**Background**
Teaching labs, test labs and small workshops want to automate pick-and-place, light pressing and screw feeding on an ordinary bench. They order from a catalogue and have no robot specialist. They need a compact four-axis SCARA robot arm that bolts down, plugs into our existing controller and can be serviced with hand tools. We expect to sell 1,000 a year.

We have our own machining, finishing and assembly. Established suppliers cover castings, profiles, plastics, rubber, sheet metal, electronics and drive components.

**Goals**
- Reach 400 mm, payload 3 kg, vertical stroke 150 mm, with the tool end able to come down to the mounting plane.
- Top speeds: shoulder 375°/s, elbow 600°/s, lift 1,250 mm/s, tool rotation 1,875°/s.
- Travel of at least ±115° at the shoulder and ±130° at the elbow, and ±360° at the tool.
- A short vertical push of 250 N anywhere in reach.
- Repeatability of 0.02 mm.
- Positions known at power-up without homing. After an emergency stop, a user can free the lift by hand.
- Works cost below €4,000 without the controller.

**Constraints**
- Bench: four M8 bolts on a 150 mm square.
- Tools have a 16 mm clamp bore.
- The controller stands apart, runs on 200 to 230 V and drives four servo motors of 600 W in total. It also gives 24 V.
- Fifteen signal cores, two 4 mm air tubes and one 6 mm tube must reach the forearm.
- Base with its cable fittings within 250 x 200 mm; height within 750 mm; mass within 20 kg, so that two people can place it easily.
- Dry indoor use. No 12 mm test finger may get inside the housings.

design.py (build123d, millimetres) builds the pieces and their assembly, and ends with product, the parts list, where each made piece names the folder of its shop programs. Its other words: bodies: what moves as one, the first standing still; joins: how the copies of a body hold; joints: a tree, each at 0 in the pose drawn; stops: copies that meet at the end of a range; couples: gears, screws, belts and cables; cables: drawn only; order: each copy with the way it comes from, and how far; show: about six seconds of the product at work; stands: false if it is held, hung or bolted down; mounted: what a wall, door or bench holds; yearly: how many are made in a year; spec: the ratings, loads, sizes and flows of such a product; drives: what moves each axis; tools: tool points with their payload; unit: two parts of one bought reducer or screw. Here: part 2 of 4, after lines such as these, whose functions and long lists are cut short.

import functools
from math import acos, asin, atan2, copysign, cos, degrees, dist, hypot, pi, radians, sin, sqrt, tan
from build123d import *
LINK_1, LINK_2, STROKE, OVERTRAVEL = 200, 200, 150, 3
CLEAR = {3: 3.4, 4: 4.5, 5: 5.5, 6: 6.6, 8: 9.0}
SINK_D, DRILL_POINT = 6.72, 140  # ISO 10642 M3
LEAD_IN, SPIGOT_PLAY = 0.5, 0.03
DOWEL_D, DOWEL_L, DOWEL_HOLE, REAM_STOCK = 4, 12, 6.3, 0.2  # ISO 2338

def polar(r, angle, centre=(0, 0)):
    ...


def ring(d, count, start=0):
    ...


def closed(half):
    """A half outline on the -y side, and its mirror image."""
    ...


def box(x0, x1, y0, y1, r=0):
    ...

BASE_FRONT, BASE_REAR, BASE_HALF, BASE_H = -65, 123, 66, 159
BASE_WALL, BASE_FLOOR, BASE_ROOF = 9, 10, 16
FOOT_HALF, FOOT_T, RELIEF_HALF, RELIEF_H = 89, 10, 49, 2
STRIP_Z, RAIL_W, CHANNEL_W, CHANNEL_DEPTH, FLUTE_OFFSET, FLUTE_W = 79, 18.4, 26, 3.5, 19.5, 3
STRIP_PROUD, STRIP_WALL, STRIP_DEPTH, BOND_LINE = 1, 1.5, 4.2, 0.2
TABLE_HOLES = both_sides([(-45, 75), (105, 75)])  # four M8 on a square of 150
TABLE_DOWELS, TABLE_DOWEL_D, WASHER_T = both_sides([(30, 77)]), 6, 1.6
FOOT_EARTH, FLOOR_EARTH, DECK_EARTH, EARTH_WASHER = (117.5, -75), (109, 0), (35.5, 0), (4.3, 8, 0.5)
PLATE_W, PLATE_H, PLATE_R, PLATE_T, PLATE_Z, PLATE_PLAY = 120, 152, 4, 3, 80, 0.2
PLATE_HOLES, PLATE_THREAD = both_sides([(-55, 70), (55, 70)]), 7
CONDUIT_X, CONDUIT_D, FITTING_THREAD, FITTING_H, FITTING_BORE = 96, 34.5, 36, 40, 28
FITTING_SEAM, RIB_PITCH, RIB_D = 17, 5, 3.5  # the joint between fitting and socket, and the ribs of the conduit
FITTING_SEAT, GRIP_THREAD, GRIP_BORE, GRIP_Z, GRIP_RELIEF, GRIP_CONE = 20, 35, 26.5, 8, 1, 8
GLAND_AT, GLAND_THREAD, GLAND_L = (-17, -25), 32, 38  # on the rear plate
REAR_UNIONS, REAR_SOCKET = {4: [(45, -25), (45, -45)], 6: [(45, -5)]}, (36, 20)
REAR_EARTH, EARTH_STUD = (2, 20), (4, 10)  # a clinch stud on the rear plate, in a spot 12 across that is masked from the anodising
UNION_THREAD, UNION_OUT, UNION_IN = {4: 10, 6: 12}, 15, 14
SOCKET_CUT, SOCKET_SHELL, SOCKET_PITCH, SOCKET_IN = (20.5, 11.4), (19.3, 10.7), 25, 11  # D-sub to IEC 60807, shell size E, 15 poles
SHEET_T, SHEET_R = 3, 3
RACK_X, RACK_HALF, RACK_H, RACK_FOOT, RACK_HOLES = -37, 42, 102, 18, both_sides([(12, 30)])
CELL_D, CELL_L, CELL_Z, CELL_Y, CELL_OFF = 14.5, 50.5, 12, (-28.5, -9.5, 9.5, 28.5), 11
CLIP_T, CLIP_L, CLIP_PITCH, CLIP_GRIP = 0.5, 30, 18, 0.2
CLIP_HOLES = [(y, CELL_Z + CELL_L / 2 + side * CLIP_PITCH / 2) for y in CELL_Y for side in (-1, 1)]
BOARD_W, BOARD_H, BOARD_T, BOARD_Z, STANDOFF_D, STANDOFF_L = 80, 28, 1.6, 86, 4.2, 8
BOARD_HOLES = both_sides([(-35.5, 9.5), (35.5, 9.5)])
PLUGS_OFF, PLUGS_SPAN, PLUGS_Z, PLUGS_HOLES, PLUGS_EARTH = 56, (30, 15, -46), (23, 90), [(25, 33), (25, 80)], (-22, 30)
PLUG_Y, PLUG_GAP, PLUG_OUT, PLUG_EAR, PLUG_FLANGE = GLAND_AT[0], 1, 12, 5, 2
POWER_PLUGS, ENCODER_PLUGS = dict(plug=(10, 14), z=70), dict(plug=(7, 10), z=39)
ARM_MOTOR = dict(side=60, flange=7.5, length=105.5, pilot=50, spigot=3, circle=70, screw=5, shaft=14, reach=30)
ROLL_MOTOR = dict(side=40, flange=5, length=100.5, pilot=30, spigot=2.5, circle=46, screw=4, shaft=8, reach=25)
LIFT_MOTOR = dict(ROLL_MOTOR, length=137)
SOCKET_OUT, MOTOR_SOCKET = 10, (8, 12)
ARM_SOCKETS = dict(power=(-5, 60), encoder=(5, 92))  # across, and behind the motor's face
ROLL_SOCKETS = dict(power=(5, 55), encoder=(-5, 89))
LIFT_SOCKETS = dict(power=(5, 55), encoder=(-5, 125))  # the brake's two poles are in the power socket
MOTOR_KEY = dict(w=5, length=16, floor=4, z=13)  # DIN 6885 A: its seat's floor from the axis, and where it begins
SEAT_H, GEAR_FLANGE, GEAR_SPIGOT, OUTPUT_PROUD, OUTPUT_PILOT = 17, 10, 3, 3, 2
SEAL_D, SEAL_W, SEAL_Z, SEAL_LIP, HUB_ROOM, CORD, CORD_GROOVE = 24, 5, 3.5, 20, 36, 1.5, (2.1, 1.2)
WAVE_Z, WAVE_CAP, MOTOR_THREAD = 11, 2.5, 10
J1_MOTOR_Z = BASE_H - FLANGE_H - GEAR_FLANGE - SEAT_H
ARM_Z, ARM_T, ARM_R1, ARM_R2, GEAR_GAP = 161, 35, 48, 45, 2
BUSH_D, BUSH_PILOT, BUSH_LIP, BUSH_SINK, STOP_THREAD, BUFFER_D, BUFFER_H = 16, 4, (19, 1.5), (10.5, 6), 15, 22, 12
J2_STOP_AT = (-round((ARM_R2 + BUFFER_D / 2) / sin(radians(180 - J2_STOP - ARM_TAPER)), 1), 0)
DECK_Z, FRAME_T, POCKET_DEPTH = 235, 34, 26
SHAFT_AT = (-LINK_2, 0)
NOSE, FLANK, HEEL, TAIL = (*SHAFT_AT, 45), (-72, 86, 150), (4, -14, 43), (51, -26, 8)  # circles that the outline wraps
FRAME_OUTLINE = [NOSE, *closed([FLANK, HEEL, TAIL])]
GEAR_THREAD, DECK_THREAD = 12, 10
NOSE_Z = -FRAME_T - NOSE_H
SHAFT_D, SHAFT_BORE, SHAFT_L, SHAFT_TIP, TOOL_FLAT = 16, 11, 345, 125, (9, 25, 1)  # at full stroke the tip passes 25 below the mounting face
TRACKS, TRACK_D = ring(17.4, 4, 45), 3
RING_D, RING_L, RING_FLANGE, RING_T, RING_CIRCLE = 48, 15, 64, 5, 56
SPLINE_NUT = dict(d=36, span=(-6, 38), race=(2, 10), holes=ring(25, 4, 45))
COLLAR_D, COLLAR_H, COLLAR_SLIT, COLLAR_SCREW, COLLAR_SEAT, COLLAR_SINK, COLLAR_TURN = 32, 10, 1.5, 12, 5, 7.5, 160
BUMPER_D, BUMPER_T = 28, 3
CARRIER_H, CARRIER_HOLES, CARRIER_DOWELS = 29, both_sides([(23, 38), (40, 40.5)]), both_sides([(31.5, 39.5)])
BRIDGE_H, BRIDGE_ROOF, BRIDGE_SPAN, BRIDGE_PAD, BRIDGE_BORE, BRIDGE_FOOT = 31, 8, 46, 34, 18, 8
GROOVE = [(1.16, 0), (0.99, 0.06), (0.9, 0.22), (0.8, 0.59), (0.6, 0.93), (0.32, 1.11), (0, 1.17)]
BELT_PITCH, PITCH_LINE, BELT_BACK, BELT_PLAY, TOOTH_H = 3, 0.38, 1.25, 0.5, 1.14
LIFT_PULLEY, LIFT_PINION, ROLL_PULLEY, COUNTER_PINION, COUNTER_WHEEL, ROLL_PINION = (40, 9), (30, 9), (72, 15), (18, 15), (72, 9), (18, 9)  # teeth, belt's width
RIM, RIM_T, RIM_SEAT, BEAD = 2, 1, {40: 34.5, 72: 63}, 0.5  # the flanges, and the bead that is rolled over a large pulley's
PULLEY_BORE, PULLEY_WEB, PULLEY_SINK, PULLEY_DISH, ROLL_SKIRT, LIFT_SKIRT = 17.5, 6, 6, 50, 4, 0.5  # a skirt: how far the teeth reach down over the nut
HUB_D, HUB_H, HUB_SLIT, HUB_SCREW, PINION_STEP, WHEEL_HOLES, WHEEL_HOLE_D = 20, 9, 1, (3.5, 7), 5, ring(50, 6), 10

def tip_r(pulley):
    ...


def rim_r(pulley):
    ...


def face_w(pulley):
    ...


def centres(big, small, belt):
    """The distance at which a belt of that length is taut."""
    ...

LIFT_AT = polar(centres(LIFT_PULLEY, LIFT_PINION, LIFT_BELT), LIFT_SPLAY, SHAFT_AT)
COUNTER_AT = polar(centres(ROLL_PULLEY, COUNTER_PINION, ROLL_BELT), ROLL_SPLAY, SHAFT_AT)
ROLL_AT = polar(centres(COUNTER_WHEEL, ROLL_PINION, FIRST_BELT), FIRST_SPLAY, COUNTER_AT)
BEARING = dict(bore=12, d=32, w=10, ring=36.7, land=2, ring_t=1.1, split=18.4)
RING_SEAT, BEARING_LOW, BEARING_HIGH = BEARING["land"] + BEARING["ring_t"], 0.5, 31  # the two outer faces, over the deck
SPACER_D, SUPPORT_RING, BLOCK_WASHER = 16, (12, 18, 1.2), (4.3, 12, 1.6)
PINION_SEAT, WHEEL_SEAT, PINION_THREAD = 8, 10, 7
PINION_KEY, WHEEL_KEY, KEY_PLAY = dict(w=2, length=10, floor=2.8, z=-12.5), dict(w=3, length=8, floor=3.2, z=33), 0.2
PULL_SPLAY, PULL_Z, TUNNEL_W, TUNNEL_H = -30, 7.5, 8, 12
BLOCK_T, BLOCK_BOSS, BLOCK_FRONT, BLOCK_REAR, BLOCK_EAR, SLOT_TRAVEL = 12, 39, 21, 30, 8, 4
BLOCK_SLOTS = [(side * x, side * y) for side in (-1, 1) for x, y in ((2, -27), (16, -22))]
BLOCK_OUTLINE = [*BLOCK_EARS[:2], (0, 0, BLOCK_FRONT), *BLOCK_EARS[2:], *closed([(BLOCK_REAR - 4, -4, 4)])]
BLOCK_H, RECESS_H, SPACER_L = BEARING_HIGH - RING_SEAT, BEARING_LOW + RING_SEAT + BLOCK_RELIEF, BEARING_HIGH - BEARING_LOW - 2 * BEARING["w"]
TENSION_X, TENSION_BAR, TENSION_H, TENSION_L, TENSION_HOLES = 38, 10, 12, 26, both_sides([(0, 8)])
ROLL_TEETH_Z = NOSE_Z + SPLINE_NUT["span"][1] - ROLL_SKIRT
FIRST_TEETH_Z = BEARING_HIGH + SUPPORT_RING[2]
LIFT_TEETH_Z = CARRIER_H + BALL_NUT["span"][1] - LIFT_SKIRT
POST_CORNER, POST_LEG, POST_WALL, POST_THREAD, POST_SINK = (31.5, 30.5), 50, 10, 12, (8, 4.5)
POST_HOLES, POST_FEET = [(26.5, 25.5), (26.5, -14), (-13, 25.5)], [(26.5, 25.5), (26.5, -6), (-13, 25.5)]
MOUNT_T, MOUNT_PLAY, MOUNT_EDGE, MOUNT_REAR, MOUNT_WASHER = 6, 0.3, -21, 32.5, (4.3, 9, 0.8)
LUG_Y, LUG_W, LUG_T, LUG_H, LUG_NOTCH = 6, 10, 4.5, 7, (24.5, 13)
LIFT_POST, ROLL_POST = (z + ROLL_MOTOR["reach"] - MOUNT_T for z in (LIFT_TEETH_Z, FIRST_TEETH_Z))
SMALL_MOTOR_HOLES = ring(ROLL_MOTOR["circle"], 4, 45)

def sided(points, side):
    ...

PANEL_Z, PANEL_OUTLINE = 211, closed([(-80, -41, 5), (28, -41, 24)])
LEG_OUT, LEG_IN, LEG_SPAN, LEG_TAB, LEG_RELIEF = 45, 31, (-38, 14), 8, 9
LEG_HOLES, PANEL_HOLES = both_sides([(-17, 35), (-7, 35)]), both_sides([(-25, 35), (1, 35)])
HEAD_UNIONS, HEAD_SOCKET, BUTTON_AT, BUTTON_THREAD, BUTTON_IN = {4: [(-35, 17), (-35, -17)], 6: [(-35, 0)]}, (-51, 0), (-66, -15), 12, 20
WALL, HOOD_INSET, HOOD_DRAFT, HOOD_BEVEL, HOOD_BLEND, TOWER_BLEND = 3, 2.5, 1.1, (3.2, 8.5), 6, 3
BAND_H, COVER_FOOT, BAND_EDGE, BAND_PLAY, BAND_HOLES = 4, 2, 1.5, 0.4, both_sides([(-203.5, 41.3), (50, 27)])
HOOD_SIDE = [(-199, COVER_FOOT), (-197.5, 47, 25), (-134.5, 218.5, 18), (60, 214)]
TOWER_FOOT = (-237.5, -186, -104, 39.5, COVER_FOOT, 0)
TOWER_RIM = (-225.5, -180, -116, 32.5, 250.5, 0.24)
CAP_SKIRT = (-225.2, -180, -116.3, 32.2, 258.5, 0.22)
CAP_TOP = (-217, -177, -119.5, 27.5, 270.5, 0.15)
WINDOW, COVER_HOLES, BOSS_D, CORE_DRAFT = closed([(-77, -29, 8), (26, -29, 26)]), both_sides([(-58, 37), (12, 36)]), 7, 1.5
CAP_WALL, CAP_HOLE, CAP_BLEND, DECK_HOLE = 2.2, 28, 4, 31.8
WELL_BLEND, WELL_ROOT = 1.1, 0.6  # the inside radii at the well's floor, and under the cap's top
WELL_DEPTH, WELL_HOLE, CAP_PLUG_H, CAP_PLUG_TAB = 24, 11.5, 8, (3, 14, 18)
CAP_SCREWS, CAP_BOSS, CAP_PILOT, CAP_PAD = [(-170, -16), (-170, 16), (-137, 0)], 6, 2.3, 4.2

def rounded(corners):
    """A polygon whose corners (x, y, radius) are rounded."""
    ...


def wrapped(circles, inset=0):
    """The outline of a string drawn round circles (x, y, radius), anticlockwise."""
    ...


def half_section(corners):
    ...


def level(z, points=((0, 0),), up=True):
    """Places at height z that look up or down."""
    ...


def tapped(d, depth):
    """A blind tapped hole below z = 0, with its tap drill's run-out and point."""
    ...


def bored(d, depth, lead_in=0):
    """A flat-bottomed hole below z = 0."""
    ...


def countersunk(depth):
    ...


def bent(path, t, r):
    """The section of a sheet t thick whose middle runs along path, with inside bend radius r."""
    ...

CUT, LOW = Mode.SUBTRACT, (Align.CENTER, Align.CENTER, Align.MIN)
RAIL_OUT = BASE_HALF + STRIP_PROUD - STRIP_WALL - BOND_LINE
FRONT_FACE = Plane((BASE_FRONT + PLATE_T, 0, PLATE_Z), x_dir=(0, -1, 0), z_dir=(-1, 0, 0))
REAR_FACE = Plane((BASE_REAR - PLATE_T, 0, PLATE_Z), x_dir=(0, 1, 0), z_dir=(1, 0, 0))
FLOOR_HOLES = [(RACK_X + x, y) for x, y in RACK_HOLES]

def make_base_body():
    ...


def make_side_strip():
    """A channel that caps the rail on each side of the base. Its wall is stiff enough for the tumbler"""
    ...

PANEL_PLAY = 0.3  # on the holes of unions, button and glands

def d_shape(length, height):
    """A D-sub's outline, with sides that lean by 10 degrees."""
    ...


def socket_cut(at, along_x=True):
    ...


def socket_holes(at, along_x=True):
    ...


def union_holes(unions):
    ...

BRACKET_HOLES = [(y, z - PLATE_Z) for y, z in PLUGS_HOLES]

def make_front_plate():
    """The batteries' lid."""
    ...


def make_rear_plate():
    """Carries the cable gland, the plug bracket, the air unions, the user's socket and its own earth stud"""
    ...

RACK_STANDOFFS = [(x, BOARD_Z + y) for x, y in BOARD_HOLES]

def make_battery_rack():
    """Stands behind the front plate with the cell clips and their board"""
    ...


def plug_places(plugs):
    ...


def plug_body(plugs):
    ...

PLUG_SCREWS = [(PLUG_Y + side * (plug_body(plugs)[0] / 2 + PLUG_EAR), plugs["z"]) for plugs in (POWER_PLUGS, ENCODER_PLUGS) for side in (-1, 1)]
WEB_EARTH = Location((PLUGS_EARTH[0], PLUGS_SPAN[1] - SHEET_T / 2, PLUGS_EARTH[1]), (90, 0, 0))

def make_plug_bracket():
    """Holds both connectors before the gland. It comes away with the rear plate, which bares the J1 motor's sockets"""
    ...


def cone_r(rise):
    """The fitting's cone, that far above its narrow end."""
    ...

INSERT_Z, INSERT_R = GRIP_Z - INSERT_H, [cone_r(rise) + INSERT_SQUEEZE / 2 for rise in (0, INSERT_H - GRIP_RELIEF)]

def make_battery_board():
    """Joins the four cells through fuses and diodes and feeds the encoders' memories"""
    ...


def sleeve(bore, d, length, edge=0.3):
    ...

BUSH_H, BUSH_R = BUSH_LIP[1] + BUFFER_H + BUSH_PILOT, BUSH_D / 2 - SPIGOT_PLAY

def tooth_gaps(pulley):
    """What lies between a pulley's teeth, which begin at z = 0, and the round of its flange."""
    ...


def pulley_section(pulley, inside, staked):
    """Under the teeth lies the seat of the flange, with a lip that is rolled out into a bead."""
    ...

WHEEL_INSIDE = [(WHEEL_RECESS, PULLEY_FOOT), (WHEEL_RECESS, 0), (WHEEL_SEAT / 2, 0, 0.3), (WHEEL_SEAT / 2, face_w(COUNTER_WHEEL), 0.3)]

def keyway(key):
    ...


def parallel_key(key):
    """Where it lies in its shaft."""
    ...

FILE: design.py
def make_counter_wheel(staked=True):
    """The large pulley of the first roll stage. A hexagon key reaches the block's screws through its holes"""
    with BuildPart() as wheel:
        revolve(half_section(pulley_section(COUNTER_WHEEL, WHEEL_INSIDE, staked)), Axis.Z)
        add(tooth_gaps(COUNTER_WHEEL), mode=CUT)
        extrude(keyway(WHEEL_KEY), face_w(COUNTER_WHEEL), mode=CUT)
        with Locations(*WHEEL_HOLES):
            Hole(WHEEL_HOLE_D / 2)
    return wheel.part


JOURNAL_D, SEAT_PLAY, END_GAP = 12.005, 0.02, 0.5  # k5 under the bearings; the journal and each end stop short, so that the washers clamp
PINION_ENDS, WHEEL_TOP = (ROLL_TEETH_Z - RIM_T, ROLL_TEETH_Z + face_w(COUNTER_PINION) + RIM_T), FIRST_TEETH_Z + face_w(COUNTER_WHEEL)
COUNTER_ENDS = (PINION_ENDS[0] + END_GAP, WHEEL_TOP - END_GAP)
COUNTER_SECTION = [(0, COUNTER_ENDS[0]), ((PINION_SEAT - SEAT_PLAY) / 2, COUNTER_ENDS[0], LEAD_IN), ((PINION_SEAT - SEAT_PLAY) / 2, PINION_ENDS[1]), (SPACER_D / 2, PINION_ENDS[1]), (SPACER_D / 2, BEARING_LOW),
                   (JOURNAL_D / 2, BEARING_LOW), (JOURNAL_D / 2, FIRST_TEETH_Z - END_GAP, 0.3), ((WHEEL_SEAT - SEAT_PLAY) / 2, FIRST_TEETH_Z - END_GAP), ((WHEEL_SEAT - SEAT_PLAY) / 2, COUNTER_ENDS[1], LEAD_IN), (0, COUNTER_ENDS[1])]


def make_countershaft():
    """The pinion is keyed below its collar and the wheel above its bearings"""
    with BuildPart() as shaft:
        revolve(half_section(COUNTER_SECTION), Axis.Z)
        add([parallel_key(PINION_KEY), parallel_key(WHEEL_KEY)], mode=CUT)
        with Locations((0, 0, COUNTER_ENDS[1])):
            add(tapped(4, DECK_THREAD), mode=CUT)
        with Locations(*level(COUNTER_ENDS[0], up=False)):
            add(tapped(4, PINION_THREAD), mode=CUT)
    return shaft.part


SPACER_SECTION = sleeve(BEARING["bore"] + 0.2, SPACER_D, SPACER_L, 0.2)


def make_bearing_spacer():
    with BuildPart() as spacer:
        revolve(half_section(SPACER_SECTION), Axis.Z)
    return spacer.part


BLOCK_RECESS, BLOCK_BORE = 38, BEARING["d"] + 0.01  # H7: the load stands still on the outer rings, so they are free to slide
BLOCK_TAIL, REARWARD = (BLOCK_REAR, 0, PULL_Z), Rot(0, 90, 0)


def make_bearing_block():
    """One bore for both bearings. A screw in its tail draws it along its slots and tensions the roll belt"""
    with BuildPart() as block:
        with BuildSketch():
            add(wrapped(BLOCK_OUTLINE))
            with Locations(*BLOCK_SLOTS):
                SlotCenterToCenter(SLOT_TRAVEL, CLEAR[4], mode=CUT)
        extrude(amount=BLOCK_T)
        Cylinder(BLOCK_BOSS / 2, BLOCK_H, align=LOW)
        with Locations((0, 0, BLOCK_H)):
            add(bored(BLOCK_BORE, BLOCK_H, 0.3), mode=CUT)
        with Locations(*level(0, up=False)):
            add(bored(BLOCK_RECESS, RECESS_H), mode=CUT)
        with Locations(*level(RECESS_H, up=False)):
            add(bored(BLOCK_BORE, BEARING["w"], 0.3), mode=CUT)
        with Locations(Pos(*BLOCK_TAIL) * REARWARD):
            add(tapped(4, DECK_THREAD), mode=CUT)
    return block.part


PULL_HEAD = Pos(TENSION_BAR / 2, 0, PULL_Z) * REARWARD


def make_tension_block():
    """The abutment of the screw that draws the bearing block"""
    with BuildPart() as block:
        Box(TENSION_BAR, TENSION_L, TENSION_H, align=LOW)
        with Locations(*TENSION_HOLES, PULL_HEAD):
            Hole(CLEAR[4] / 2)
    return block.part


POST_INNER, POST_ENDS = [c - POST_WALL for c in POST_CORNER], [c - POST_LEG for c in POST_CORNER]
POST_SECTION = [POST_CORNER, (POST_ENDS[0], POST_CORNER[1]), (POST_ENDS[0], POST_INNER[1]), tuple(POST_INNER), (POST_INNER[0], POST_ENDS[1]), (POST_CORNER[0], POST_ENDS[1])]
LUG = box(POST_CORNER[0] - LUG_T, POST_CORNER[0], LUG_Y - LUG_W / 2, LUG_Y + LUG_W / 2)


def lug_seat(length, side):
    return Pos(POST_CORNER[0], side * LUG_Y, length + MOUNT_T / 2) * REARWARD


def motor_post(length, side):
    """Carries a small motor's plate and leads its heat into the frame. A screw through the lug draws the plate back and tensions the belt"""
    with BuildPart() as post:
        extrude(rounded(sided(POST_SECTION, side)), length)
        extrude(Pos(0, 0, length) * rounded(sided(LUG, side)), LUG_H)
        with Locations(lug_seat(length, side)):
            add(bored(CLEAR[3], LUG_T), mode=CUT)
        with Locations(*level(length, sided(POST_HOLES, side)), *level(0, sided(POST_FEET, side), up=False)):
            add(tapped(4, POST_THREAD), mode=CUT)
    return post.part


def make_lift_post():
    return motor_post(LIFT_POST, 1)


TUNNEL_ENDS = [polar(run, PULL_SPLAY, (COUNTER_AT[0] - ROLL_AT[0], COUNTER_AT[1] - ROLL_AT[1])) for run in (TENSION_X + TENSION_BAR, TENSION_X + TENSION_BAR + POST_LEG)]


def make_roll_post():
    """The tunnel in its foot lies on the pull screw's axis"""
    with BuildPart() as post:
        add(motor_post(ROLL_POST, -1))
        with BuildSketch():
            SlotArc(Edge.make_line(*TUNNEL_ENDS), TUNNEL_W)
        extrude(amount=TUNNEL_H, mode=CUT)
    return post.part


NOTCH_SIDES = (LUG_Y - LUG_NOTCH[1] / 2, LUG_Y + LUG_NOTCH[1] / 2)
MOUNT_OUTLINE = [(MOUNT_EDGE, MOUNT_EDGE, 3), (MOUNT_REAR, MOUNT_EDGE, 3), (MOUNT_REAR, NOTCH_SIDES[0], 1), *[(LUG_NOTCH[0], y, 1) for y in NOTCH_SIDES], (MOUNT_REAR, NOTCH_SIDES[1], 1),
                 (MOUNT_REAR, POST_CORNER[1], 3), (MOUNT_EDGE, POST_CORNER[1], 3)]
MOUNT_THREAD = 13  # from the notch through to the pilot


def make_lift_motor_plate():
    """Slides on its post"""
    with BuildPart() as plate:
        with BuildSketch():
            add(rounded(MOUNT_OUTLINE))
            Circle((ROLL_MOTOR["pilot"] + MOUNT_PLAY) / 2, mode=CUT)
            with Locations(*SMALL_MOTOR_HOLES):
                Circle(ROLL_MOTOR["screw"] / 2, mode=CUT)
            with Locations(*POST_HOLES):
                SlotCenterToCenter(SLOT_TRAVEL, CLEAR[4], mode=CUT)
        extrude(amount=MOUNT_T)
        with Locations(Pos(LUG_NOTCH[0], LUG_Y, MOUNT_T / 2) * REARWARD):
            add(bored(3, MOUNT_THREAD), mode=CUT)
    return plate.part


def make_roll_motor_plate():
    with BuildPart() as plate:
        add(make_lift_motor_plate())
        mirror(about=Plane.XZ, mode=Mode.REPLACE)
    return plate.part


COLLAR_SECTION = sleeve(SHAFT_D, COLLAR_D, COLLAR_H, LEAD_IN)
COLLAR_HEAD = Location((COLLAR_SEAT, COLLAR_SCREW, COLLAR_H / 2), (0, 90, 0))


def make_stop_collar():
    """Slit, and drawn shut on the shaft by one M4. Its head lies in a counterbore, whose cheeks carry the pull into the ring."""
    with BuildPart() as collar:
        revolve(half_section(COLLAR_SECTION), Axis.Z)
        with BuildSketch():
            Rectangle(COLLAR_SLIT, COLLAR_D, align=(Align.CENTER, Align.MIN))
        extrude(amount=COLLAR_H, mode=CUT)
        with Locations(COLLAR_HEAD):
            Cylinder(COLLAR_SINK / 2, COLLAR_D / 2, align=LOW, mode=CUT)
            add(bored(CLEAR[4], COLLAR_SEAT), mode=CUT)
            add(bored(4, COLLAR_D), mode=CUT)
    return collar.part


# ================================================================ Head

LEG_H, LEG_MIDDLE, KNEE = PANEL_Z - PLATE_T, sum(LEG_SPAN) / 2, SHEET_T + SHEET_R
LIP_H, LEG_FLAT, LEG_FOOT = LEG_H - LEG_RELIEF, (LEG_SPAN[0] + KNEE, LEG_SPAN[1] - KNEE), (LEG_SPAN[0] + LEG_RELIEF, LEG_SPAN[1] - LEG_RELIEF)
LEG_GAP = (LEG_FOOT[0] + LEG_TAB, LEG_FOOT[1] - LEG_TAB)


def make_head_leg():
    """A channel whose lips stand on the deck beside its foot. A driver passes between its two top tabs"""
    web, low, high, front, rear = LEG_OUT - SHEET_T / 2, SHEET_T / 2, LEG_H - SHEET_T / 2, LEG_SPAN[0] + SHEET_T / 2, LEG_SPAN[1] - SHEET_T / 2
    with BuildPart() as leg:
        extrude(bent([(front, LEG_IN), (front, web), (rear, web), (rear, LEG_IN)], SHEET_T, SHEET_R), LIP_H)
        extrude(Plane.XZ * rounded(box(*LEG_FLAT, 0, LEG_RELIEF)), -LEG_OUT, mode=CUT)
        extrude(Plane.YZ.offset(LEG_FOOT[0]) * bent([(LEG_IN, low), (web, low), (web, high), (LEG_IN, high)], SHEET_T, SHEET_R), LEG_FOOT[1] - LEG_FOOT[0])
        extrude(Plane.XZ * rounded(box(*LEG_GAP, LIP_H, LEG_H)), -LEG_OUT, mode=CUT)
        with Locations(*level(SHEET_T, LEG_HOLES)):
            add(bored(CLEAR[4], SHEET_T), mode=CUT)
        with Locations(*level(LEG_H, PANEL_HOLES)):
            add(bored(3, SHEET_T), mode=CUT)
    return leg.part


HEAD_HOLES = [((0, 0), FITTING_THREAD + PANEL_PLAY), (BUTTON_AT, BUTTON_THREAD + PANEL_PLAY), *union_holes(HEAD_UNIONS)]
HEAD_THREADS = [*COVER_HOLES, *socket_holes(HEAD_SOCKET, False)]


def make_head_panel():
    with BuildPart() as panel:
        with BuildSketch():
            add(rounded(PANEL_OUTLINE))
            add(rounded(socket_cut(HEAD_SOCKET, False)), mode=CUT)
            for at, d in [*HEAD_HOLES, *[(at, 3) for at in HEAD_THREADS]]:
                with Locations(at):
                    Circle(d / 2, mode=CUT)
        extrude(amount=PLATE_T)
        with Locations(*level(PLATE_T, PANEL_HOLES)):
            add(countersunk(PLATE_T), mode=CUT)
    return panel.part


# ================================================================ Covers

def height(egg_sizes, x):
    return egg_sizes[4] + egg_sizes[5] * (x - SHAFT_AT[0])


def egg(sizes, inset=0, drop=0):
    """A section of the tower or the cap, on its slanted plane."""
    front, widest, rear, half = sizes[:4]
    reach, blunt = (rear - front) / 2 - inset, (rear + front) / 2 - widest
    plan = [(widest + reach * cos(t) + blunt * cos(t) ** 2, (half - inset) * sin(t)) for t in (k * pi / 12 for k in range(24))]
    return Face(Wire([Edge.make_spline([Vector(x, y, height(sizes, x) - drop) for x, y in plan], periodic=True, parameters=list(range(25)))]))


def roof_z(x):
    (x0, z0, _), (x1, z1) = HOOD_SIDE[2:]
    return z0 + (z1 - z0) * (x - x0) / (x1 - x0)


def seat_z(x):
    """The flat under a cover screw's head."""
    return round(roof_z(x) - 0.3, 1)


def creases(part):
    """The edges at which two faces meet at an angle, without those of the lowest face."""
    foot = part.faces().sort_by(Axis.Z)[0].edges()
    normals = {edge: [face.normal_at(edge @ 0.5) for face in part.faces() if edge in face.edges()] for edge in part.edges() - foot}
    return [edge for edge, pair in normals.items() if pair[0].get_angle(pair[-1]) > 3]


@functools.cache
def cover_skin(inset):
    """The solid that the cover's outside, or at WALL its inside, encloses."""
    foot, knee, shoulder, end = HOOD_SIDE
    side = [(foot[0] + inset, foot[1]), (knee[0] + inset, knee[1] - inset / 5, knee[2] - inset), (shoulder[0] + 0.7 * inset, shoulder[1] - inset, shoulder[2] - inset), (end[0], end[1] - inset), (end[0], foot[1])]
    with BuildPart() as skin:
        extrude(Pos(0, 0, COVER_FOOT) * wrapped([NOSE, *closed([FLANK, HEEL])], HOOD_INSET + inset), shoulder[1] + 10, taper=HOOD_DRAFT)
        extrude(Plane.XZ * rounded(side), FLANK[2], both=True, mode=Mode.INTERSECT)
        roof = skin.faces().filter_by(GeomType.PLANE).sort_by(Axis.Z)[-1]
        chamfer(roof.edges().sort_by(Axis.X)[-1], *HOOD_BEVEL, reference=roof)
        fillet(creases(skin.part), HOOD_BLEND - inset)
        loft([egg(TOWER_FOOT, inset), egg(TOWER_RIM, inset, inset)], ruled=True)
        fillet([edge for edge in skin.edges(Select.NEW) if edge.center().Z > BAND_H], TOWER_BLEND + inset)
        if inset == WALL:
            fillet(skin.faces().sort_by(Axis.Z)[-1].edges(), WALL / 2)
    return skin.part


@functools.cache
def cover_bosses():
    """Under the roof, down to the head panel; and pads for the cap's screws."""
    with BuildPart() as bosses:
        for x, y in COVER_HOLES:
            with Locations((x, y, PANEL_Z)):
                Cone(BOSS_D / 2, BOSS_D / 2 + 0.2, roof_z(x) - WALL / 2 - PANEL_Z, align=LOW)
        for x, y in CAP_SCREWS:
            with Locations((x, y, height(TOWER_RIM, x) - CAP_PAD)):
                Cone(BOSS_D / 2, BOSS_D / 2 + 0.2, CAP_PAD - WALL / 2, align=LOW)
    return bosses.part


@functools.cache
def cover_openings():
    """Window, screw holes and the hole over the shaft. The cavity's steel forms them."""
    with BuildPart() as openings:
        extrude(Pos(0, 0, PANEL_Z) * rounded(WINDOW), 10, taper=-CORE_DRAFT)
        for x, y in COVER_HOLES:
            with Locations((x, y, PANEL_Z)):
                Cone(CLEAR[3] / 2, CLEAR[3] / 2 + 0.2, 10, align=LOW)
            with Locations((x, y, seat_z(x))):
                Cylinder(BOSS_D / 2, WALL, align=LOW)
        for x, y in CAP_SCREWS:
            with Locations((x, y, height(TOWER_RIM, x) - CAP_PAD)):
                Cone(CLEAR[3] / 2, CLEAR[3] / 2 + 0.2, 10, align=LOW)
        with Locations((*SHAFT_AT, height(TOWER_RIM, SHAFT_AT[0]))):
            Cone(DECK_HOLE / 2 - 0.2, DECK_HOLE / 2 + 0.2, 16)
    return openings.part


def cover_footprint(inset):
    return cover_skin(inset).faces().sort_by(Axis.Z)[0]


@functools.cache
def cover_flange():
    """Lies on the deck and reaches out under the band at the nose and the tail"""
    with BuildPart() as flange:
        extrude(wrapped(FRAME_OUTLINE, HOOD_INSET), COVER_FOOT)
        extrude(cover_footprint(WALL), COVER_FOOT, dir=(0, 0, -1), mode=CUT)
        with BuildSketch():
            with Locations(*[(x, y + copysign(CLEAR[3], y)) for x, y in BAND_HOLES]):
                SlotCenterToCenter(2 * CLEAR[3], CLEAR[3], rotation=90)
        extrude(amount=COVER_FOOT, mode=CUT)
    return flange.part


def make_cover():
    with BuildPart() as cover:
        add(cover_skin(0))
        add(cover_skin(WALL), mode=CUT)
        add(cover_flange())
        add(cover_bosses())
        add(cover_openings(), mode=CUT)
    return cover.part


RIM_PLANE = Plane((*SHAFT_AT, TOWER_RIM[4]), x_dir=(1, 0, TOWER_RIM[5]), z_dir=(-TOWER_RIM[5], 0, 1))


@functools.cache
def cap_skin(inset):
    with BuildPart() as skin:
        loft([egg(TOWER_RIM, inset), egg(CAP_SKIRT, inset, inset / 4), egg(CAP_TOP, inset * 0.8, inset)], ruled=True)
        fillet(skin.edges().filter_by(lambda edge: edge.is_closed).sort_by(Axis.Z)[1:], CAP_BLEND - inset)
    return skin.part


WELL_Z = CAP_TOP[4] - WELL_DEPTH


def cap_funnel(wall):
    """The well on the shaft's axis, or with a wall the sleeve round it: a drafted round with a rounded floor."""
    r, depth, slope = CAP_HOLE / 2 + wall, WELL_DEPTH + wall, tan(radians(CORE_DRAFT))
    with BuildPart() as funnel:
        with Locations((*SHAFT_AT, WELL_Z - wall)):
            Cone(r - depth * slope, r + WELL_DEPTH * slope, depth + WELL_DEPTH, align=LOW)
        fillet(funnel.edges().sort_by(Axis.Z)[0], WELL_BLEND + wall)
    return funnel.part


def cap_well():
    """The plug seats on its floor, whose hole is as wide as the shaft's bore."""
    with BuildPart() as well:
        add(cap_funnel(0))
        with Locations((*SHAFT_AT, WELL_Z - CAP_WALL)):
            Cone(WELL_HOLE / 2, WELL_HOLE / 2 + 0.1, CAP_WALL, align=LOW)
    return well.part


@functools.cache
def cap_room():
    """The hollow under the cap, round the sleeve that enters the tower's roof."""
    with BuildPart() as room:
        add(cap_skin(CAP_WALL))
        add(cap_funnel(CAP_WALL), mode=CUT)
        fillet([edge for edge in room.edges(Select.NEW) if edge.center().Z > CAP_SKIRT[4]], WELL_ROOT)
    return room.part


@functools.cache
def cap_bosses():
    """The sleeve, and three screw bosses that stand on the tower's roof."""
    with BuildPart() as bosses:
        for x, y in CAP_SCREWS:
            with Locations((x, y, height(TOWER_RIM, x) - 2)):
                Cone(CAP_BOSS / 2 - 0.2, CAP_BOSS / 2 + 0.1, 25, align=LOW)
                Cone(CAP_PILOT / 2 + 0.1, CAP_PILOT / 2 - 0.1, height(CAP_TOP, x) - CAP_WALL - height(TOWER_RIM, x) + 1.5, align=LOW, mode=CUT)
        split(bisect_by=RIM_PLANE)
        add(cap_funnel(CAP_WALL))
        split(bisect_by=Plane((*SHAFT_AT, CAP_TOP[4] - CAP_WALL / 2), z_dir=(CAP_TOP[5], 0, -1)))
    return bosses.part


def make_cap():
    """With its plug pulled, its hole lets the user's lines into the hollow shaft."""
    with BuildPart() as cap:
        add(cap_skin(0))
        add(cap_room(), mode=CUT)
        add(cap_bosses())
        add(cap_well(), mode=CUT)
    return cap.part


BAND_INSET = HOOD_INSET - BAND_PLAY


def make_band():
    """Lowered over the cover. Its four screws clamp the cover's flange to the deck."""
    with BuildPart() as band:
        extrude(wrapped(FRAME_OUTLINE), BAND_H)
        fillet(band.edges().group_by(Axis.Z)[-1], BAND_EDGE)
        extrude(wrapped(FRAME_OUTLINE, BAND_INSET), COVER_FOOT, mode=CUT)
        extrude(cover_footprint(-BAND_PLAY), BAND_H, dir=(0, 0, 1), mode=CUT)
        with Locations(*BAND_HOLES):
            Cone(CLEAR[3] / 2, CLEAR[3] / 2 + 0.1, BAND_H, align=LOW, mode=CUT)
    return band.part



def stator(motor, sockets):
    """A servo motor's case with encoder and sockets; its face at z = 0, its shaft toward +z."""
    half, cap = motor["side"] / 2, 24
    with BuildPart() as case:
        with BuildSketch():
            Rectangle(motor["side"], motor["side"])
            Circle(motor["circle"] / 2 + motor["screw"], mode=Mode.INTERSECT)
            with Locations(*ring(motor["circle"], 4, 45)):
                Circle(CLEAR[motor["screw"]] / 2, mode=CUT)
        extrude(amount=-motor["flange"])
        with BuildSketch(Plane.XY.offset(-motor["flange"])):
            Rectangle(motor["side"], motor["side"])
            with Locations(*ring(motor["circle"] + 8, 4, 45)):
                RectangleRounded(2 * motor["screw"] + 6, 2 * motor["screw"] + 6, motor["screw"], mode=CUT)
        extrude(amount=motor["flange"] + cap - motor["length"])
        with Locations((0, 0, -motor["length"])):
            Cylinder(half - 1, cap, align=LOW)
        revolve(half_section([(0, 0), (motor["pilot"] / 2 - 0.01, 0), (motor["pilot"] / 2 - 0.01, motor["spigot"], 0.3), (0, motor["spigot"])]), Axis.Z)
        for across, behind in sockets.values():
            with Locations((half + SOCKET_OUT / 2 - 4, across, -behind)):
                Box(SOCKET_OUT + 8, *MOTOR_SOCKET)
        revolve(half_section(rotor_section(motor, 0.05)), Axis.Z, mode=CUT)
    return case.part


def rotor_section(motor, play=0):
    r, core = motor["shaft"] / 2 + play, motor["side"] / 4 + 10 * play
    return [(0, -75), (r, -75), (r, -65 - play), (core, -65 - play), (core, -15 + play), (r, -15 + play), (r, motor["reach"], LEAD_IN), (0, motor["reach"])]


def make_arm_motor_stator():
    return stator(ARM_MOTOR, ARM_SOCKETS)


def make_lift_motor_stator():
    return stator(LIFT_MOTOR, LIFT_SOCKETS)


def make_roll_motor_stator():
    return stator(ROLL_MOTOR, ROLL_SOCKETS)


def make_arm_motor_rotor():
    with BuildPart() as rotor:
        revolve(half_section(rotor_section(ARM_MOTOR)), Axis.Z)
        add(parallel_key(MOTOR_KEY), mode=CUT)
        with Locations((0, 0, ARM_MOTOR["reach"])):
            add(bored(4, 12), mode=CUT)
    return rotor.part


def make_small_motor_rotor():
    return turned(rotor_section(ROLL_MOTOR))


def race(gear, play=0):
    """The crossed roller track round the output flange, downward."""
    r, z = gear["output"] / 2 + play, gear["face"] - OUTPUT_PROUD - 5
    return [(r, z + 3), (r + 3, z), (r, z - 3), (r, gear["face"] - gear["thick"] - play)]


def gear_housing(gear):
    """The circular spline with the outer ring of the crossed roller bearing."""
    top, shoulder, groove = gear["face"] - OUTPUT_PROUD, SEAT_H + GEAR_FLANGE, (gear["seal"] + CORD - CORD_GROOVE[0]) / 2
    body, spigot, cup = gear["body"] / 2 - 0.01, gear["spigot"] / 2 - 0.01, gear["cup"] / 2 + 0.05
    with BuildPart() as housing:
        revolve(half_section([(cup, SEAT_H - GEAR_SPIGOT), (spigot, SEAT_H - GEAR_SPIGOT, 0.3), (spigot, SEAT_H), (groove, SEAT_H), (groove, SEAT_H + CORD_GROOVE[1]),
                              (groove + CORD_GROOVE[0], SEAT_H + CORD_GROOVE[1]), (groove + CORD_GROOVE[0], SEAT_H), (gear["flange"] / 2, SEAT_H, LEAD_IN), (gear["flange"] / 2, shoulder, LEAD_IN),
                              (body, shoulder), (body, top, LEAD_IN), (gear["output"] / 2 + 0.05, top), *race(gear, 0.05), (cup + 1, race(gear, 0.05)[-1][1]), (cup + 1, shoulder), (cup, shoulder)]), Axis.Z)
        with Locations(*level(shoulder, gear["holes"])):
            add(bored(CLEAR[gear["screw"]], GEAR_FLANGE), mode=CUT)
    return housing.part


def flexspline(gear):
    """The thin toothed cup with the output flange; its teeth are left off"""
    cup, floor = gear["cup"] / 2, gear["face"] - gear["thick"]
    with BuildPart() as output:
        revolve(half_section([(0, gear["face"]), (gear["output"] / 2 - 0.01, gear["face"], LEAD_IN), *race(gear, -0.01)[:3], (gear["output"] / 2 - 0.01, floor), (cup, floor), (cup, SEAT_H), (cup - 0.8, SEAT_H), (cup - 0.8, floor), (0, floor)]), Axis.Z)
        with Locations(*level(gear["face"], gear["out_holes"])):
            add(bored(gear["out_screw"], gear["thick"] - 1), mode=CUT)
        with Locations((*gear["dowel"], gear["face"])):
            add(bored(DOWEL_D, DOWEL_L / 2), mode=CUT)
    return output.part

def wave_generator(gear):
    """The cam in its thin bearing, on a keyed hub that bears on the shaft's end."""
    r, end, cam = ARM_MOTOR["shaft"] / 2, ARM_MOTOR["reach"], gear["cup"] / 2 - 0.85
    with BuildPart() as wave:
        revolve(half_section([(r, WAVE_Z, LEAD_IN), (12, WAVE_Z), (12, SEAT_H + 1), (cam, SEAT_H + 1, LEAD_IN), (cam, SEAT_H + 9, LEAD_IN), (12, SEAT_H + 9), (12, end + WAVE_CAP, LEAD_IN),
                              (CLEAR[4] / 2, end + WAVE_CAP), (CLEAR[4] / 2, end), (r, end)]), Axis.Z)
        with Locations((r, 0, WAVE_Z)):
            Box(4.6, MOTOR_KEY["w"], end - WAVE_Z, align=LOW, mode=CUT)
    return wave.part


def make_shaft():
    """Hollow, with four spline tracks and a flat for the tool's set screw. The ball groove is left off"""
    with BuildPart() as shaft:
        revolve(half_section(sleeve(SHAFT_BORE, SHAFT_D, SHAFT_L, LEAD_IN)), Axis.Z)
        with Locations(*TRACKS):
            Cylinder(TRACK_D / 2, SHAFT_L, align=LOW, mode=CUT)
        with Locations((0, TOOL_FLAT[2] - SHAFT_D, TOOL_FLAT[0])):
            Box(SHAFT_D, SHAFT_D, TOOL_FLAT[1] - TOOL_FLAT[0], align=LOW, mode=CUT)
    return shaft.part


def rotary_nut(nut, tracks=()):
    (low, high), (z0, z1), r, bore = nut["span"], nut["race"], nut["d"] / 2 - 0.01, SHAFT_D / 2 + 0.03
    with BuildPart() as body:
        revolve(half_section([(bore, low), (r, low, LEAD_IN), (r, z0), (r + 3, z0), (r + 3, z1), (r, z1), (r, high, LEAD_IN), (bore, high)]), Axis.Z)
        for at in tracks:
            with Locations((*at, low)):
                Cylinder(TRACK_D / 2 - 0.03, high - low, align=LOW)
        with Locations(*level(high, nut["holes"])):
            add(bored(3, 8), mode=CUT)
    return body.part


def nut_ring(nut, way, holes):
    """The flanged outer ring of a nut's support bearing; from the flange's seat at z = 0, its body runs up or down."""
    (z0, z1), r = sorted(way * z for z in nut["race"]), nut["d"] / 2 + 0.05
    outline = [(r, -RING_T), (RING_FLANGE / 2, -RING_T, LEAD_IN), (RING_FLANGE / 2, 0), (RING_D / 2 - 0.01, 0), (RING_D / 2 - 0.01, RING_L, LEAD_IN), (r, RING_L), (r, z1 + 0.05), (r + 3, z1 + 0.05), (r + 3, z0 - 0.05), (r, z0 - 0.05)]
    with BuildPart() as outer:
        revolve(half_section([(c[0], way * c[1], *c[2:]) for c in outline]), Axis.Z)
        with Locations(*holes):
            Hole(CLEAR[4] / 2)
    return outer.part


def belt_tooth():
    """Rises toward -y from the belt's land, and fills a groove but for the root's clearance."""
    half = [(u, -v * TOOTH_H / GROOVE[-1][1]) for u, v in GROOVE]
    points = [*[(-u, v) for u, v in half], *half[-2::-1]]
    with BuildSketch() as tooth:
        with BuildLine():
            for start, middle, end in zip(points[::2], points[1::2], points[2::2]):
                ThreePointArc(start, middle, end)
            Polyline(points[-1], (points[-1][0], BELT_BACK / 2), (points[0][0], BELT_BACK / 2), points[0])
        make_face()
    return tooth.sketch


def belt(big, small, length):
    """A toothed belt from its large pulley, at the origin, to its pinion along +x."""
    span = centres(big, small, length)
    tips = [(0, 0, tip_r(big)), (span, 0, tip_r(small))]
    lean = degrees(acos((tips[0][2] - tips[1][2]) / span))
    steps, tooth = range(3, int(span * sin(radians(lean)) / BELT_PITCH) - 1), belt_tooth()
    with BuildPart() as band:
        with BuildSketch():
            add(wrapped(tips, -BELT_BACK))
            add(wrapped(tips), mode=CUT)
            # The teeth of the two free runs; those that lie in the pulleys are left off
            with Locations(*[Location(polar(k * BELT_PITCH, side * (lean - 90), polar(tips[0][2], side * lean)), side * lean - 90) for k in steps for side in (-1, 1)]):
                add(tooth)
        extrude(amount=big[1])
    return band.part


def pulley_flange(pulley):
    return turned(sleeve(RIM_SEAT[pulley[0]], 2 * rim_r(pulley), RIM_T, 0))


def make_counter_pinion():
    with BuildPart() as pinion:
        revolve(half_section(box(PINION_SEAT / 2, rim_r(COUNTER_PINION), -RIM_T, face_w(COUNTER_PINION) + RIM_T)), Axis.Z)
        add(tooth_gaps(COUNTER_PINION), mode=CUT)
        extrude(keyway(PINION_KEY), face_w(COUNTER_PINION) + RIM_T, both=True, mode=CUT)
    return pinion.part


HUB_Z = face_w(ROLL_PINION) + RIM_T
HUB_HEAD = Pos(*HUB_SCREW, HUB_Z + (HUB_SLIT + HUB_H) / 2) * REARWARD


def motor_pinion(pulley):
    """With a slit clamp hub. The shaft's end stops on the step in its bore."""
    bore, top = ROLL_MOTOR["shaft"] / 2, HUB_Z + HUB_H
    with BuildPart() as pinion:
        revolve(half_section([(PINION_STEP / 2, -RIM_T), (rim_r(pulley), -RIM_T), (rim_r(pulley), HUB_Z), (0, HUB_Z), (0, 0), (PINION_STEP / 2, 0)]), Axis.Z)
        add(tooth_gaps(pulley), mode=CUT)
        with Locations((0, 0, HUB_Z)):
            Cylinder(HUB_D / 2, HUB_H, align=LOW)
            Box(HUB_D, HUB_D, HUB_SLIT, align=(Align.CENTER, Align.MIN, Align.MIN), mode=CUT)
            Box(HUB_SLIT, HUB_D, HUB_H, align=(Align.CENTER, Align.MIN, Align.MIN), mode=CUT)
        with Locations((0, 0, top)):
            add(bored(2 * bore, top, 0.3), mode=CUT)
        with Locations(HUB_HEAD):
            Cylinder(PULLEY_SINK / 2, HUB_D / 2, align=LOW, mode=CUT)
            add(bored(CLEAR[3], HUB_SCREW[0]), mode=CUT)
            add(bored(3, HUB_D), mode=CUT)
    return pinion.part


def turned(corners):
    with BuildPart() as part:
        revolve(half_section(corners), Axis.Z)
    return part.part


def make_bearing_outer():
    bore, r, w = BEARING["split"] / 2 + 0.05, BEARING["d"] / 2, BEARING["w"]
    snap_ring = [(r, BEARING["land"]), (BEARING["ring"] / 2, BEARING["land"]), (BEARING["ring"] / 2, RING_SEAT), (r, RING_SEAT)]
    return turned([(bore, 0), (r, 0, 0.3), *snap_ring, (r, w, 0.3), (bore, w), (bore, w / 2 + 2), (bore + 2, w / 2), (bore, w / 2 - 2)])


def make_bearing_inner():
    bore, r, w = BEARING["bore"] / 2, BEARING["split"] / 2, BEARING["w"]
    return turned([(bore, 0, 0.6), (r, 0), (r, w / 2 - 2), (r + 2, w / 2), (r, w / 2 + 2), (r, w), (bore, w, 0.6)])


def make_shaft_seal():
    r = ARM_MOTOR["shaft"] / 2
    return turned([(r + 0.5, 0), (SEAL_D / 2, 0), (SEAL_D / 2, SEAL_W, 0.3), (SEAL_D / 2 - 1.5, SEAL_W), (SEAL_D / 2 - 1.5, 1.2), (r + 1.5, 1.2), (r + 1.5, 4), (r + 0.5, 4), (r, 3), (r + 0.5, 2)])


def o_ring(bore):
    with BuildPart() as seal:
        Torus((bore + CORD) / 2, CORD / 2)
    return seal.part


def hexagon(flats, z=0):
    with BuildSketch() as sketch:
        RegularPolygon(flats / 2, 6, major_radius=False, rotation=30)
    return Pos(0, 0, z) * sketch.face()


def panel_nut(thread, flats, thick):
    with BuildPart() as nut:
        extrude(hexagon(flats), -thick)
        Hole(thread / 2)
    return nut.part


def make_conduit_fitting():
    """The body of a strain-relief gland for conduit, with spanner flats and the cone for its insert."""
    floor = GRIP_Z - GRIP_RELIEF
    with BuildPart() as fitting:
        revolve(half_section([(FITTING_BORE / 2, -12, 1), (FITTING_THREAD / 2, -12, 0.8), (FITTING_THREAD / 2, 0), (21.5, 0), (21.5, 2.5), (20.5, 2.5), (20.5, FITTING_SEAM, LEAD_IN),
                              (GRIP_THREAD / 2, FITTING_SEAM, LEAD_IN), (GRIP_THREAD / 2, floor), (cone_r(floor - INSERT_Z), floor), (FITTING_BORE / 2, INSERT_Z)]), Axis.Z)
        with Locations((0, 0, 9)):
            with PolarLocations(21.5, 6):
                Box(4, 14, 11, mode=CUT)
    return fitting.part


def make_conduit_socket():
    """The gland's pressure screw, with a swivel seat and latch clips for corrugated conduit of nominal width 29."""
    with BuildPart() as socket:
        revolve(half_section([(GRIP_BORE / 2, GRIP_Z, 0.3), (GRIP_THREAD / 2, GRIP_Z, 0.8), (GRIP_THREAD / 2, FITTING_SEAM), (21, FITTING_SEAM, LEAD_IN), (21, FITTING_H - 5), (22, FITTING_H - 5),
                              (22, FITTING_H, 0.8), (CONDUIT_D / 2 + 0.25, FITTING_H, 0.5), (CONDUIT_D / 2 + 0.25, FITTING_SEAT), (GRIP_BORE / 2, FITTING_SEAT, 1)]), Axis.Z)
        with Locations((0, 0, 27)):
            with PolarLocations(20.5, 4, 15):
                Box(2, 11, 11)
            with PolarLocations(22, 4, 15):
                Box(3, 5, 8, mode=CUT)
    return socket.part


TRUNKS = {"power": (13, 4.7), "encoder": (9, -6.8)}  # the two cables from the controller: diameter, height in the gland


def make_cable_gland():
    """With a two-hole insert."""
    with BuildPart() as gland:
        revolve(half_section([(0, -11), (GLAND_THREAD / 2, -11, 0.8), (GLAND_THREAD / 2, 0), (17, 0), (17, GLAND_L - 8), (18, GLAND_L - 8), (18, GLAND_L - 4), (14, GLAND_L), (0, GLAND_L)]), Axis.Z)
        extrude(hexagon(36), 6)
        extrude(hexagon(36, 11), GLAND_L - 19)
        for d, offset in TRUNKS.values():
            with Locations((0, offset)):
                Hole(d / 2 + 0.1)
    return gland.part


def air_union(tube):
    """A push-in bulkhead union."""
    r = UNION_THREAD[tube] / 2
    with BuildPart() as union:
        revolve(half_section([(0, -UNION_IN), (r, -UNION_IN, 0.5), (r, UNION_OUT - 4, 0.5), (r - 1.5, UNION_OUT - 4), (r - 1.5, UNION_OUT - 1.5), (r, UNION_OUT - 1.5), (r, UNION_OUT), (0, UNION_OUT)]), Axis.Z)
        extrude(hexagon(2 * r + 2), 5)
        Hole(tube / 2)
    return union.part


def make_user_socket():
    """A feed-through: the harness plugs on to its back."""
    with BuildPart() as socket:
        with BuildSketch():
            RectangleRounded(30.8, 12.5, 1)
            with Locations(*socket_holes((0, 0))):
                Circle(3.2 / 2, mode=CUT)
        extrude(amount=1)
        extrude(rounded([(-7.6, -4, 2), (7.6, -4, 2), (8.8, 4, 2), (-8.8, 4, 2)]), 6.5)
        extrude(rounded(d_shape(*SOCKET_SHELL)), -SOCKET_IN)
        with Locations((0, 0, 6.5)):
            with GridLocations(2.3, 2, 5, 3):
                add(bored(1, 4), mode=CUT)
    return socket.part


def make_jack_screw():
    with BuildPart() as screw:
        extrude(hexagon(4.8), 5)
        add(bored(3, 6))
        with Locations((0, 0, 5)):
            add(bored(2.8, 4), mode=CUT)
    return screw.part


def make_button_body():
    r = BUTTON_THREAD / 2
    return turned([(0, -BUTTON_IN), (r - 1, -BUTTON_IN), (r - 1, -10), (r, -10), (r, 0), (8, 0), (8, 8, 0.5), (7, 8), (7, 5), (0, 5)])


def make_button_cap():
    return turned([(0, 5), (6.95, 5), (6.95, 11, 0.8), (0, 11)])


def connector(plugs):
    """A feed-through header with its plugs: the controller's on its back, and the harness's six, each coded for its place, toward +z."""
    (w, h), rim = plug_body(plugs), 3
    with BuildPart() as header:
        with BuildSketch():
            RectangleRounded(w + 2 * (PLUG_EAR + rim), h + rim, 2)
            with GridLocations(w + 2 * PLUG_EAR, 0, 2, 1):
                Circle(CLEAR[3] / 2, mode=CUT)
        extrude(amount=PLUG_FLANGE)
        extrude(rounded(box(-w / 2, w / 2, -h / 2, h / 2, 1)), -PLUG_OUT)
        with Locations(*plug_places(plugs)):
            Box(*plugs["plug"], PLUG_OUT, align=LOW)
    return header.part


def make_cap_plug():
    """A tapered cup with a pull tab, which keeps dust from the shaft's end"""
    r0, r1 = (CAP_HOLE / 2 + 0.2 + (z - WELL_DEPTH) * tan(radians(CORE_DRAFT)) for z in (0, CAP_PLUG_H))
    with BuildPart() as plug:
        revolve(half_section([(0, 0), (r0, 0, WELL_BLEND), (r1, CAP_PLUG_H), (r1 - 2, CAP_PLUG_H), (r0 - 2, 2), (0, 2)]), Axis.Z)
        Box(*CAP_PLUG_TAB, align=LOW)
    return plug.part


def make_cell():
    return turned([(0, 0), (CELL_D / 2, 0, 0.4), (CELL_D / 2, CELL_L, 0.4), (0, CELL_L)])


def make_cell_clip():
    """Two sprung jaws on a floor at x = 0, which reach round the cell."""
    r = CELL_D / 2 - CLIP_GRIP
    with BuildPart() as clip:
        with BuildSketch():
            with Locations((-CELL_OFF, 0)):
                Circle(r + CLIP_T)
            Rectangle(CELL_OFF / 2 + 1, 9, align=(Align.MAX, Align.CENTER))
            with Locations((-CELL_OFF, 0)):
                Circle(r, mode=CUT)
            with Locations((-CLIP_T, 0)):
                Rectangle(CELL_OFF, 9 - 2 * CLIP_T, align=(Align.MAX, Align.CENTER), mode=CUT)
            with Locations((-CELL_OFF - 3, 0)):
                Rectangle(CELL_D, 2 * CELL_D, align=(Align.MAX, Align.CENTER), mode=CUT)
        extrude(amount=CLIP_L / 2, both=True)
        with BuildSketch(Plane.YZ):
            with GridLocations(0, CLIP_PITCH, 1, 2):
                Circle(3.2 / 2)
        extrude(amount=-CLIP_T, mode=CUT)
    return clip.part


# ================================================================ Standard parts

HEAD = {3: (5.5, 2.5), 4: (7, 3), 5: (8.5, 4), 6: (10, 5)}  # ISO 4762: head, key


def screw(head, d, length, key, top):
    with BuildPart() as part:
        revolve(half_section([(0, -length), (d / 2, -length, 0.12 * d), *head, (0, top)]), Axis.Z)
        extrude(hexagon(key, top), -0.42 * d, mode=CUT)
    return part.part


@functools.cache
def cap_screw(d, length):
    return screw([(d / 2, 0), (HEAD[d][0] / 2, 0), (HEAD[d][0] / 2, d, d / 10)], d, length, HEAD[d][1], d)


@functools.cache
def button_screw(d, length):
    return screw([(d / 2, 0), (0.95 * d, 0), (0.95 * d, 0.08 * d), (0.86 * d, 0.22 * d), (0.66 * d, 0.42 * d), (0.42 * d, 0.55 * d)], d, length, (d + 1) / 2, 0.55 * d)


@functools.cache
def sunk_screw(length):
    return screw([(1.5, 1.5 - SINK_D / 2), (SINK_D / 2, 0)], 3, length, 2, 0)


def make_tapping_screw():
    with BuildPart() as part:
        revolve(half_section([(0, -13), (0.3, -13), (1.45, -10.7), (1.45, 0), (2.75, 0), (2.75, 1.4), (1.8, 2.4), (0, 2.4)]), Axis.Z)
        with Locations((0, 0, 2.4)):
            Box(3, 0.7, 2.6, mode=CUT)
            Box(0.7, 3, 2.6, mode=CUT)
    return part.part


def make_table_bolt():
    """ISO 4017 M8x25; the length that lies in the user's table is left off"""
    with BuildPart() as bolt:
        extrude(hexagon(13), 5.3)
        revolve(half_section([(0, 0), (7.6, 0), (7.6, 4.5), (6.4, 5.3), (0, 5.3)]), Axis.Z, mode=Mode.INTERSECT)
        revolve(half_section([(0, -FOOT_T - WASHER_T), (4, -FOOT_T - WASHER_T), (4, 0), (0, 0)]), Axis.Z)
    return bolt.part


def make_tension_screw():
    """With a hexagon head, which a spanner reaches from above when the J2 motor stands behind it."""
    with BuildPart() as bolt:
        extrude(hexagon(5.5), 2)
        add(bored(3, 12))
    return bolt.part


def make_earth_stud():
    """Self-clinching; its head lies flush in the sheet."""
    d, length = EARTH_STUD
    return turned([(0, 0), (d / 2, 0), (d / 2, length, 0.12 * d), (0, length)])


def make_earth_nut():
    with BuildPart() as nut:
        extrude(hexagon(7), 3.2)
        Hole(EARTH_STUD[0] / 2)
    return nut.part


def make_dowel():
    return turned([(0, 0), (DOWEL_D / 2, 0, 0.4), (DOWEL_D / 2, DOWEL_L, 0.4), (0, DOWEL_L)])


# ================================================================ Where things stand

FLIP = Rot(180, 0, 0)
ARM, DECK = Pos(0, 0, ARM_Z), Pos(-LINK_1, 0, DECK_Z)
J1_DRIVE, J2_DRIVE = Pos(0, 0, J1_MOTOR_Z), DECK * FLIP
J2_MOTOR = J2_DRIVE * Rot(0, 0, 180)
AXIS = DECK * Pos(*SHAFT_AT)
LIFT, COUNTER, ROLL = DECK * Pos(*LIFT_AT), DECK * Pos(*COUNTER_AT) * Rot(0, 0, PULL_SPLAY), DECK * Pos(*ROLL_AT)
BEARINGS = [COUNTER * Pos(0, 0, BEARING_LOW), COUNTER * Pos(0, 0, BEARING_HIGH) * FLIP]
LIFT_FACE, ROLL_FACE = LIFT * Pos(0, 0, LIFT_POST + MOUNT_T) * FLIP, ROLL * Pos(0, 0, ROLL_POST + MOUNT_T) * FLIP
PINIONS, TENSION = [LIFT * Pos(0, 0, LIFT_TEETH_Z), ROLL * Pos(0, 0, FIRST_TEETH_Z)], COUNTER * Pos(TENSION_X, 0)
COUNTER_WASHERS = [COUNTER * Pos(0, 0, WHEEL_TOP), COUNTER * Pos(0, 0, PINION_ENDS[0]) * FLIP]
POST_TOPS = [drive * Pos(*at, z + MOUNT_T) for drive, z, side in ((LIFT, LIFT_POST, 1), (ROLL, ROLL_POST, -1)) for at in sided(POST_HOLES, side)]
BUSH, BRIDGE_Z = DECK * Pos(*J2_STOP_AT, BUSH_PILOT - FRAME_T - BUSH_H), CARRIER_H + RING_T
LOW_BUMPER_Z, HIGH_BUMPER_Z = NOSE_Z + SPLINE_NUT["span"][0] - OVERTRAVEL - BUMPER_T, BRIDGE_Z + BRIDGE_H + STROKE + OVERTRAVEL
COLLARS = [AXIS * Pos(0, 0, z) * Rot(0, 0, COLLAR_TURN - 90) for z in (LOW_BUMPER_Z - COLLAR_H, HIGH_BUMPER_Z + BUMPER_T)]
PANEL, REAR = DECK * Pos(0, 0, PANEL_Z), REAR_FACE.location * Pos(0, 0, PLATE_T)
RACK, PLUGS = Pos(RACK_X, 0, BASE_FLOOR), Pos(BASE_REAR - PLATE_T, 0, 0)
BOARD = RACK * Plane((SHEET_T - STANDOFF_L, 0, BOARD_Z), x_dir=(0, -1, 0), z_dir=(-1, 0, 0)).location
CONNECTORS = [PLUGS * Plane((-PLUGS_OFF, PLUG_Y, plugs["z"]), x_dir=(0, -1, 0), z_dir=(-1, 0, 0)).location for plugs in (POWER_PLUGS, ENCODER_PLUGS)]
SOCKETS = [REAR * Pos(*REAR_SOCKET), PANEL * Pos(*HEAD_SOCKET) * Rot(0, 0, 90)]
UNIONS = {tube: [*[REAR * Pos(*at) for at in REAR_UNIONS[tube]], *[PANEL * Pos(*at) for at in HEAD_UNIONS[tube]]] for tube in (4, 6)}
EARTHS = [Pos(*FOOT_EARTH, FOOT_T), Pos(*FLOOR_EARTH, BASE_FLOOR), DECK * Pos(*DECK_EARTH), PLUGS * WEB_EARTH]
STUD = REAR * Pos(*REAR_EARTH) * FLIP
FITTINGS = [Pos(CONDUIT_X, 0, BASE_H), PANEL]
BEHIND, FORWARD = Pos(0, 0, -PLATE_T), Rot(0, -90, 0)


def each(part, place, points, z=0, up=True):
    return [place * spot * part for spot in level(z, points, up)]


def placed(part, places, shift=Location()):
    return [place * shift * part for place in places]


if __name__ == "__main__":
    assembly = Compound(children=[
        Location() * make_base_body(),  # Base body-1
        *placed(make_side_strip(), [Pos((BASE_FRONT + BASE_REAR) / 2, 0, STRIP_Z) * Rot(turn, 0, 0) for turn in (0, 180)], Pos(0, RAIL_OUT + BOND_LINE)),  # Side strip
        *each(turned(sleeve(8.4, 16, WASHER_T, 0)), Location(), TABLE_HOLES, FOOT_T),  # Table washer
        *each(make_table_bolt(), Location(), TABLE_HOLES, FOOT_T + WASHER_T),  # Table bolt
        *placed(turned(sleeve(*EARTH_WASHER, 0)), [*EARTHS, STUD * Pos(0, 0, PLATE_T)]),  # Earth washer
        *placed(button_screw(4, 8), EARTHS, Pos(0, 0, EARTH_WASHER[2])),  # Earth screw
        FRONT_FACE.location * make_front_plate(),  # Front plate-1
        REAR_FACE.location * make_rear_plate(),  # Rear plate-1
        STUD * make_earth_stud(),  # Earth stud-1
        STUD * Pos(0, 0, PLATE_T + EARTH_WASHER[2]) * make_earth_nut(),  # Earth nut-1
        *each(sunk_screw(8), FRONT_FACE.location, PLATE_HOLES, PLATE_T),  # Plate screw
        *each(sunk_screw(8), REAR, PLATE_HOLES),  # Plate screw
        REAR * Pos(*GLAND_AT) * make_cable_gland(),  # Cable gland-1
        REAR * Pos(*GLAND_AT) * BEHIND * panel_nut(GLAND_THREAD, 36, 5),  # Gland nut-1
        RACK * make_battery_rack(),  # Battery rack-1
        *placed(turned(sleeve(3, STANDOFF_D, STANDOFF_L, 0)), [RACK * Pos(SHEET_T, y, z) * FORWARD for y, z in RACK_STANDOFFS]),  # Standoff
        BOARD * make_battery_board(),  # Battery board-1
        *each(button_screw(3, 6), BOARD, BOARD_HOLES, BOARD_T),  # Board screw
        *placed(make_cell_clip(), [RACK * Pos(0, y, CELL_Z + CELL_L / 2) for y in CELL_Y]),  # Cell clip
        *placed(button_screw(3, 4), [RACK * Pos(-CLIP_T, y, z) * FORWARD for y, z in CLIP_HOLES]),  # Clip screw
        *placed(make_cell(), [RACK * Pos(-CELL_OFF, y, CELL_Z) for y in CELL_Y]),  # Cell
        PLUGS * make_plug_bracket(),  # Plug bracket-1
        *each(button_screw(3, 6), REAR, BRACKET_HOLES),  # Bracket screw
        CONNECTORS[0] * connector(POWER_PLUGS),  # Connector-1
        CONNECTORS[1] * connector(ENCODER_PLUGS),  # Encoder connector-1
        *placed(button_screw(3, 5), [PLUGS * Pos(-PLUGS_OFF - PLUG_FLANGE, y, z) * FORWARD for y, z in PLUG_SCREWS]),  # Connector screw
        *each(button_screw(3, 10), Location(), FLOOR_HOLES, BASE_FLOOR + SHEET_T),  # Floor screw
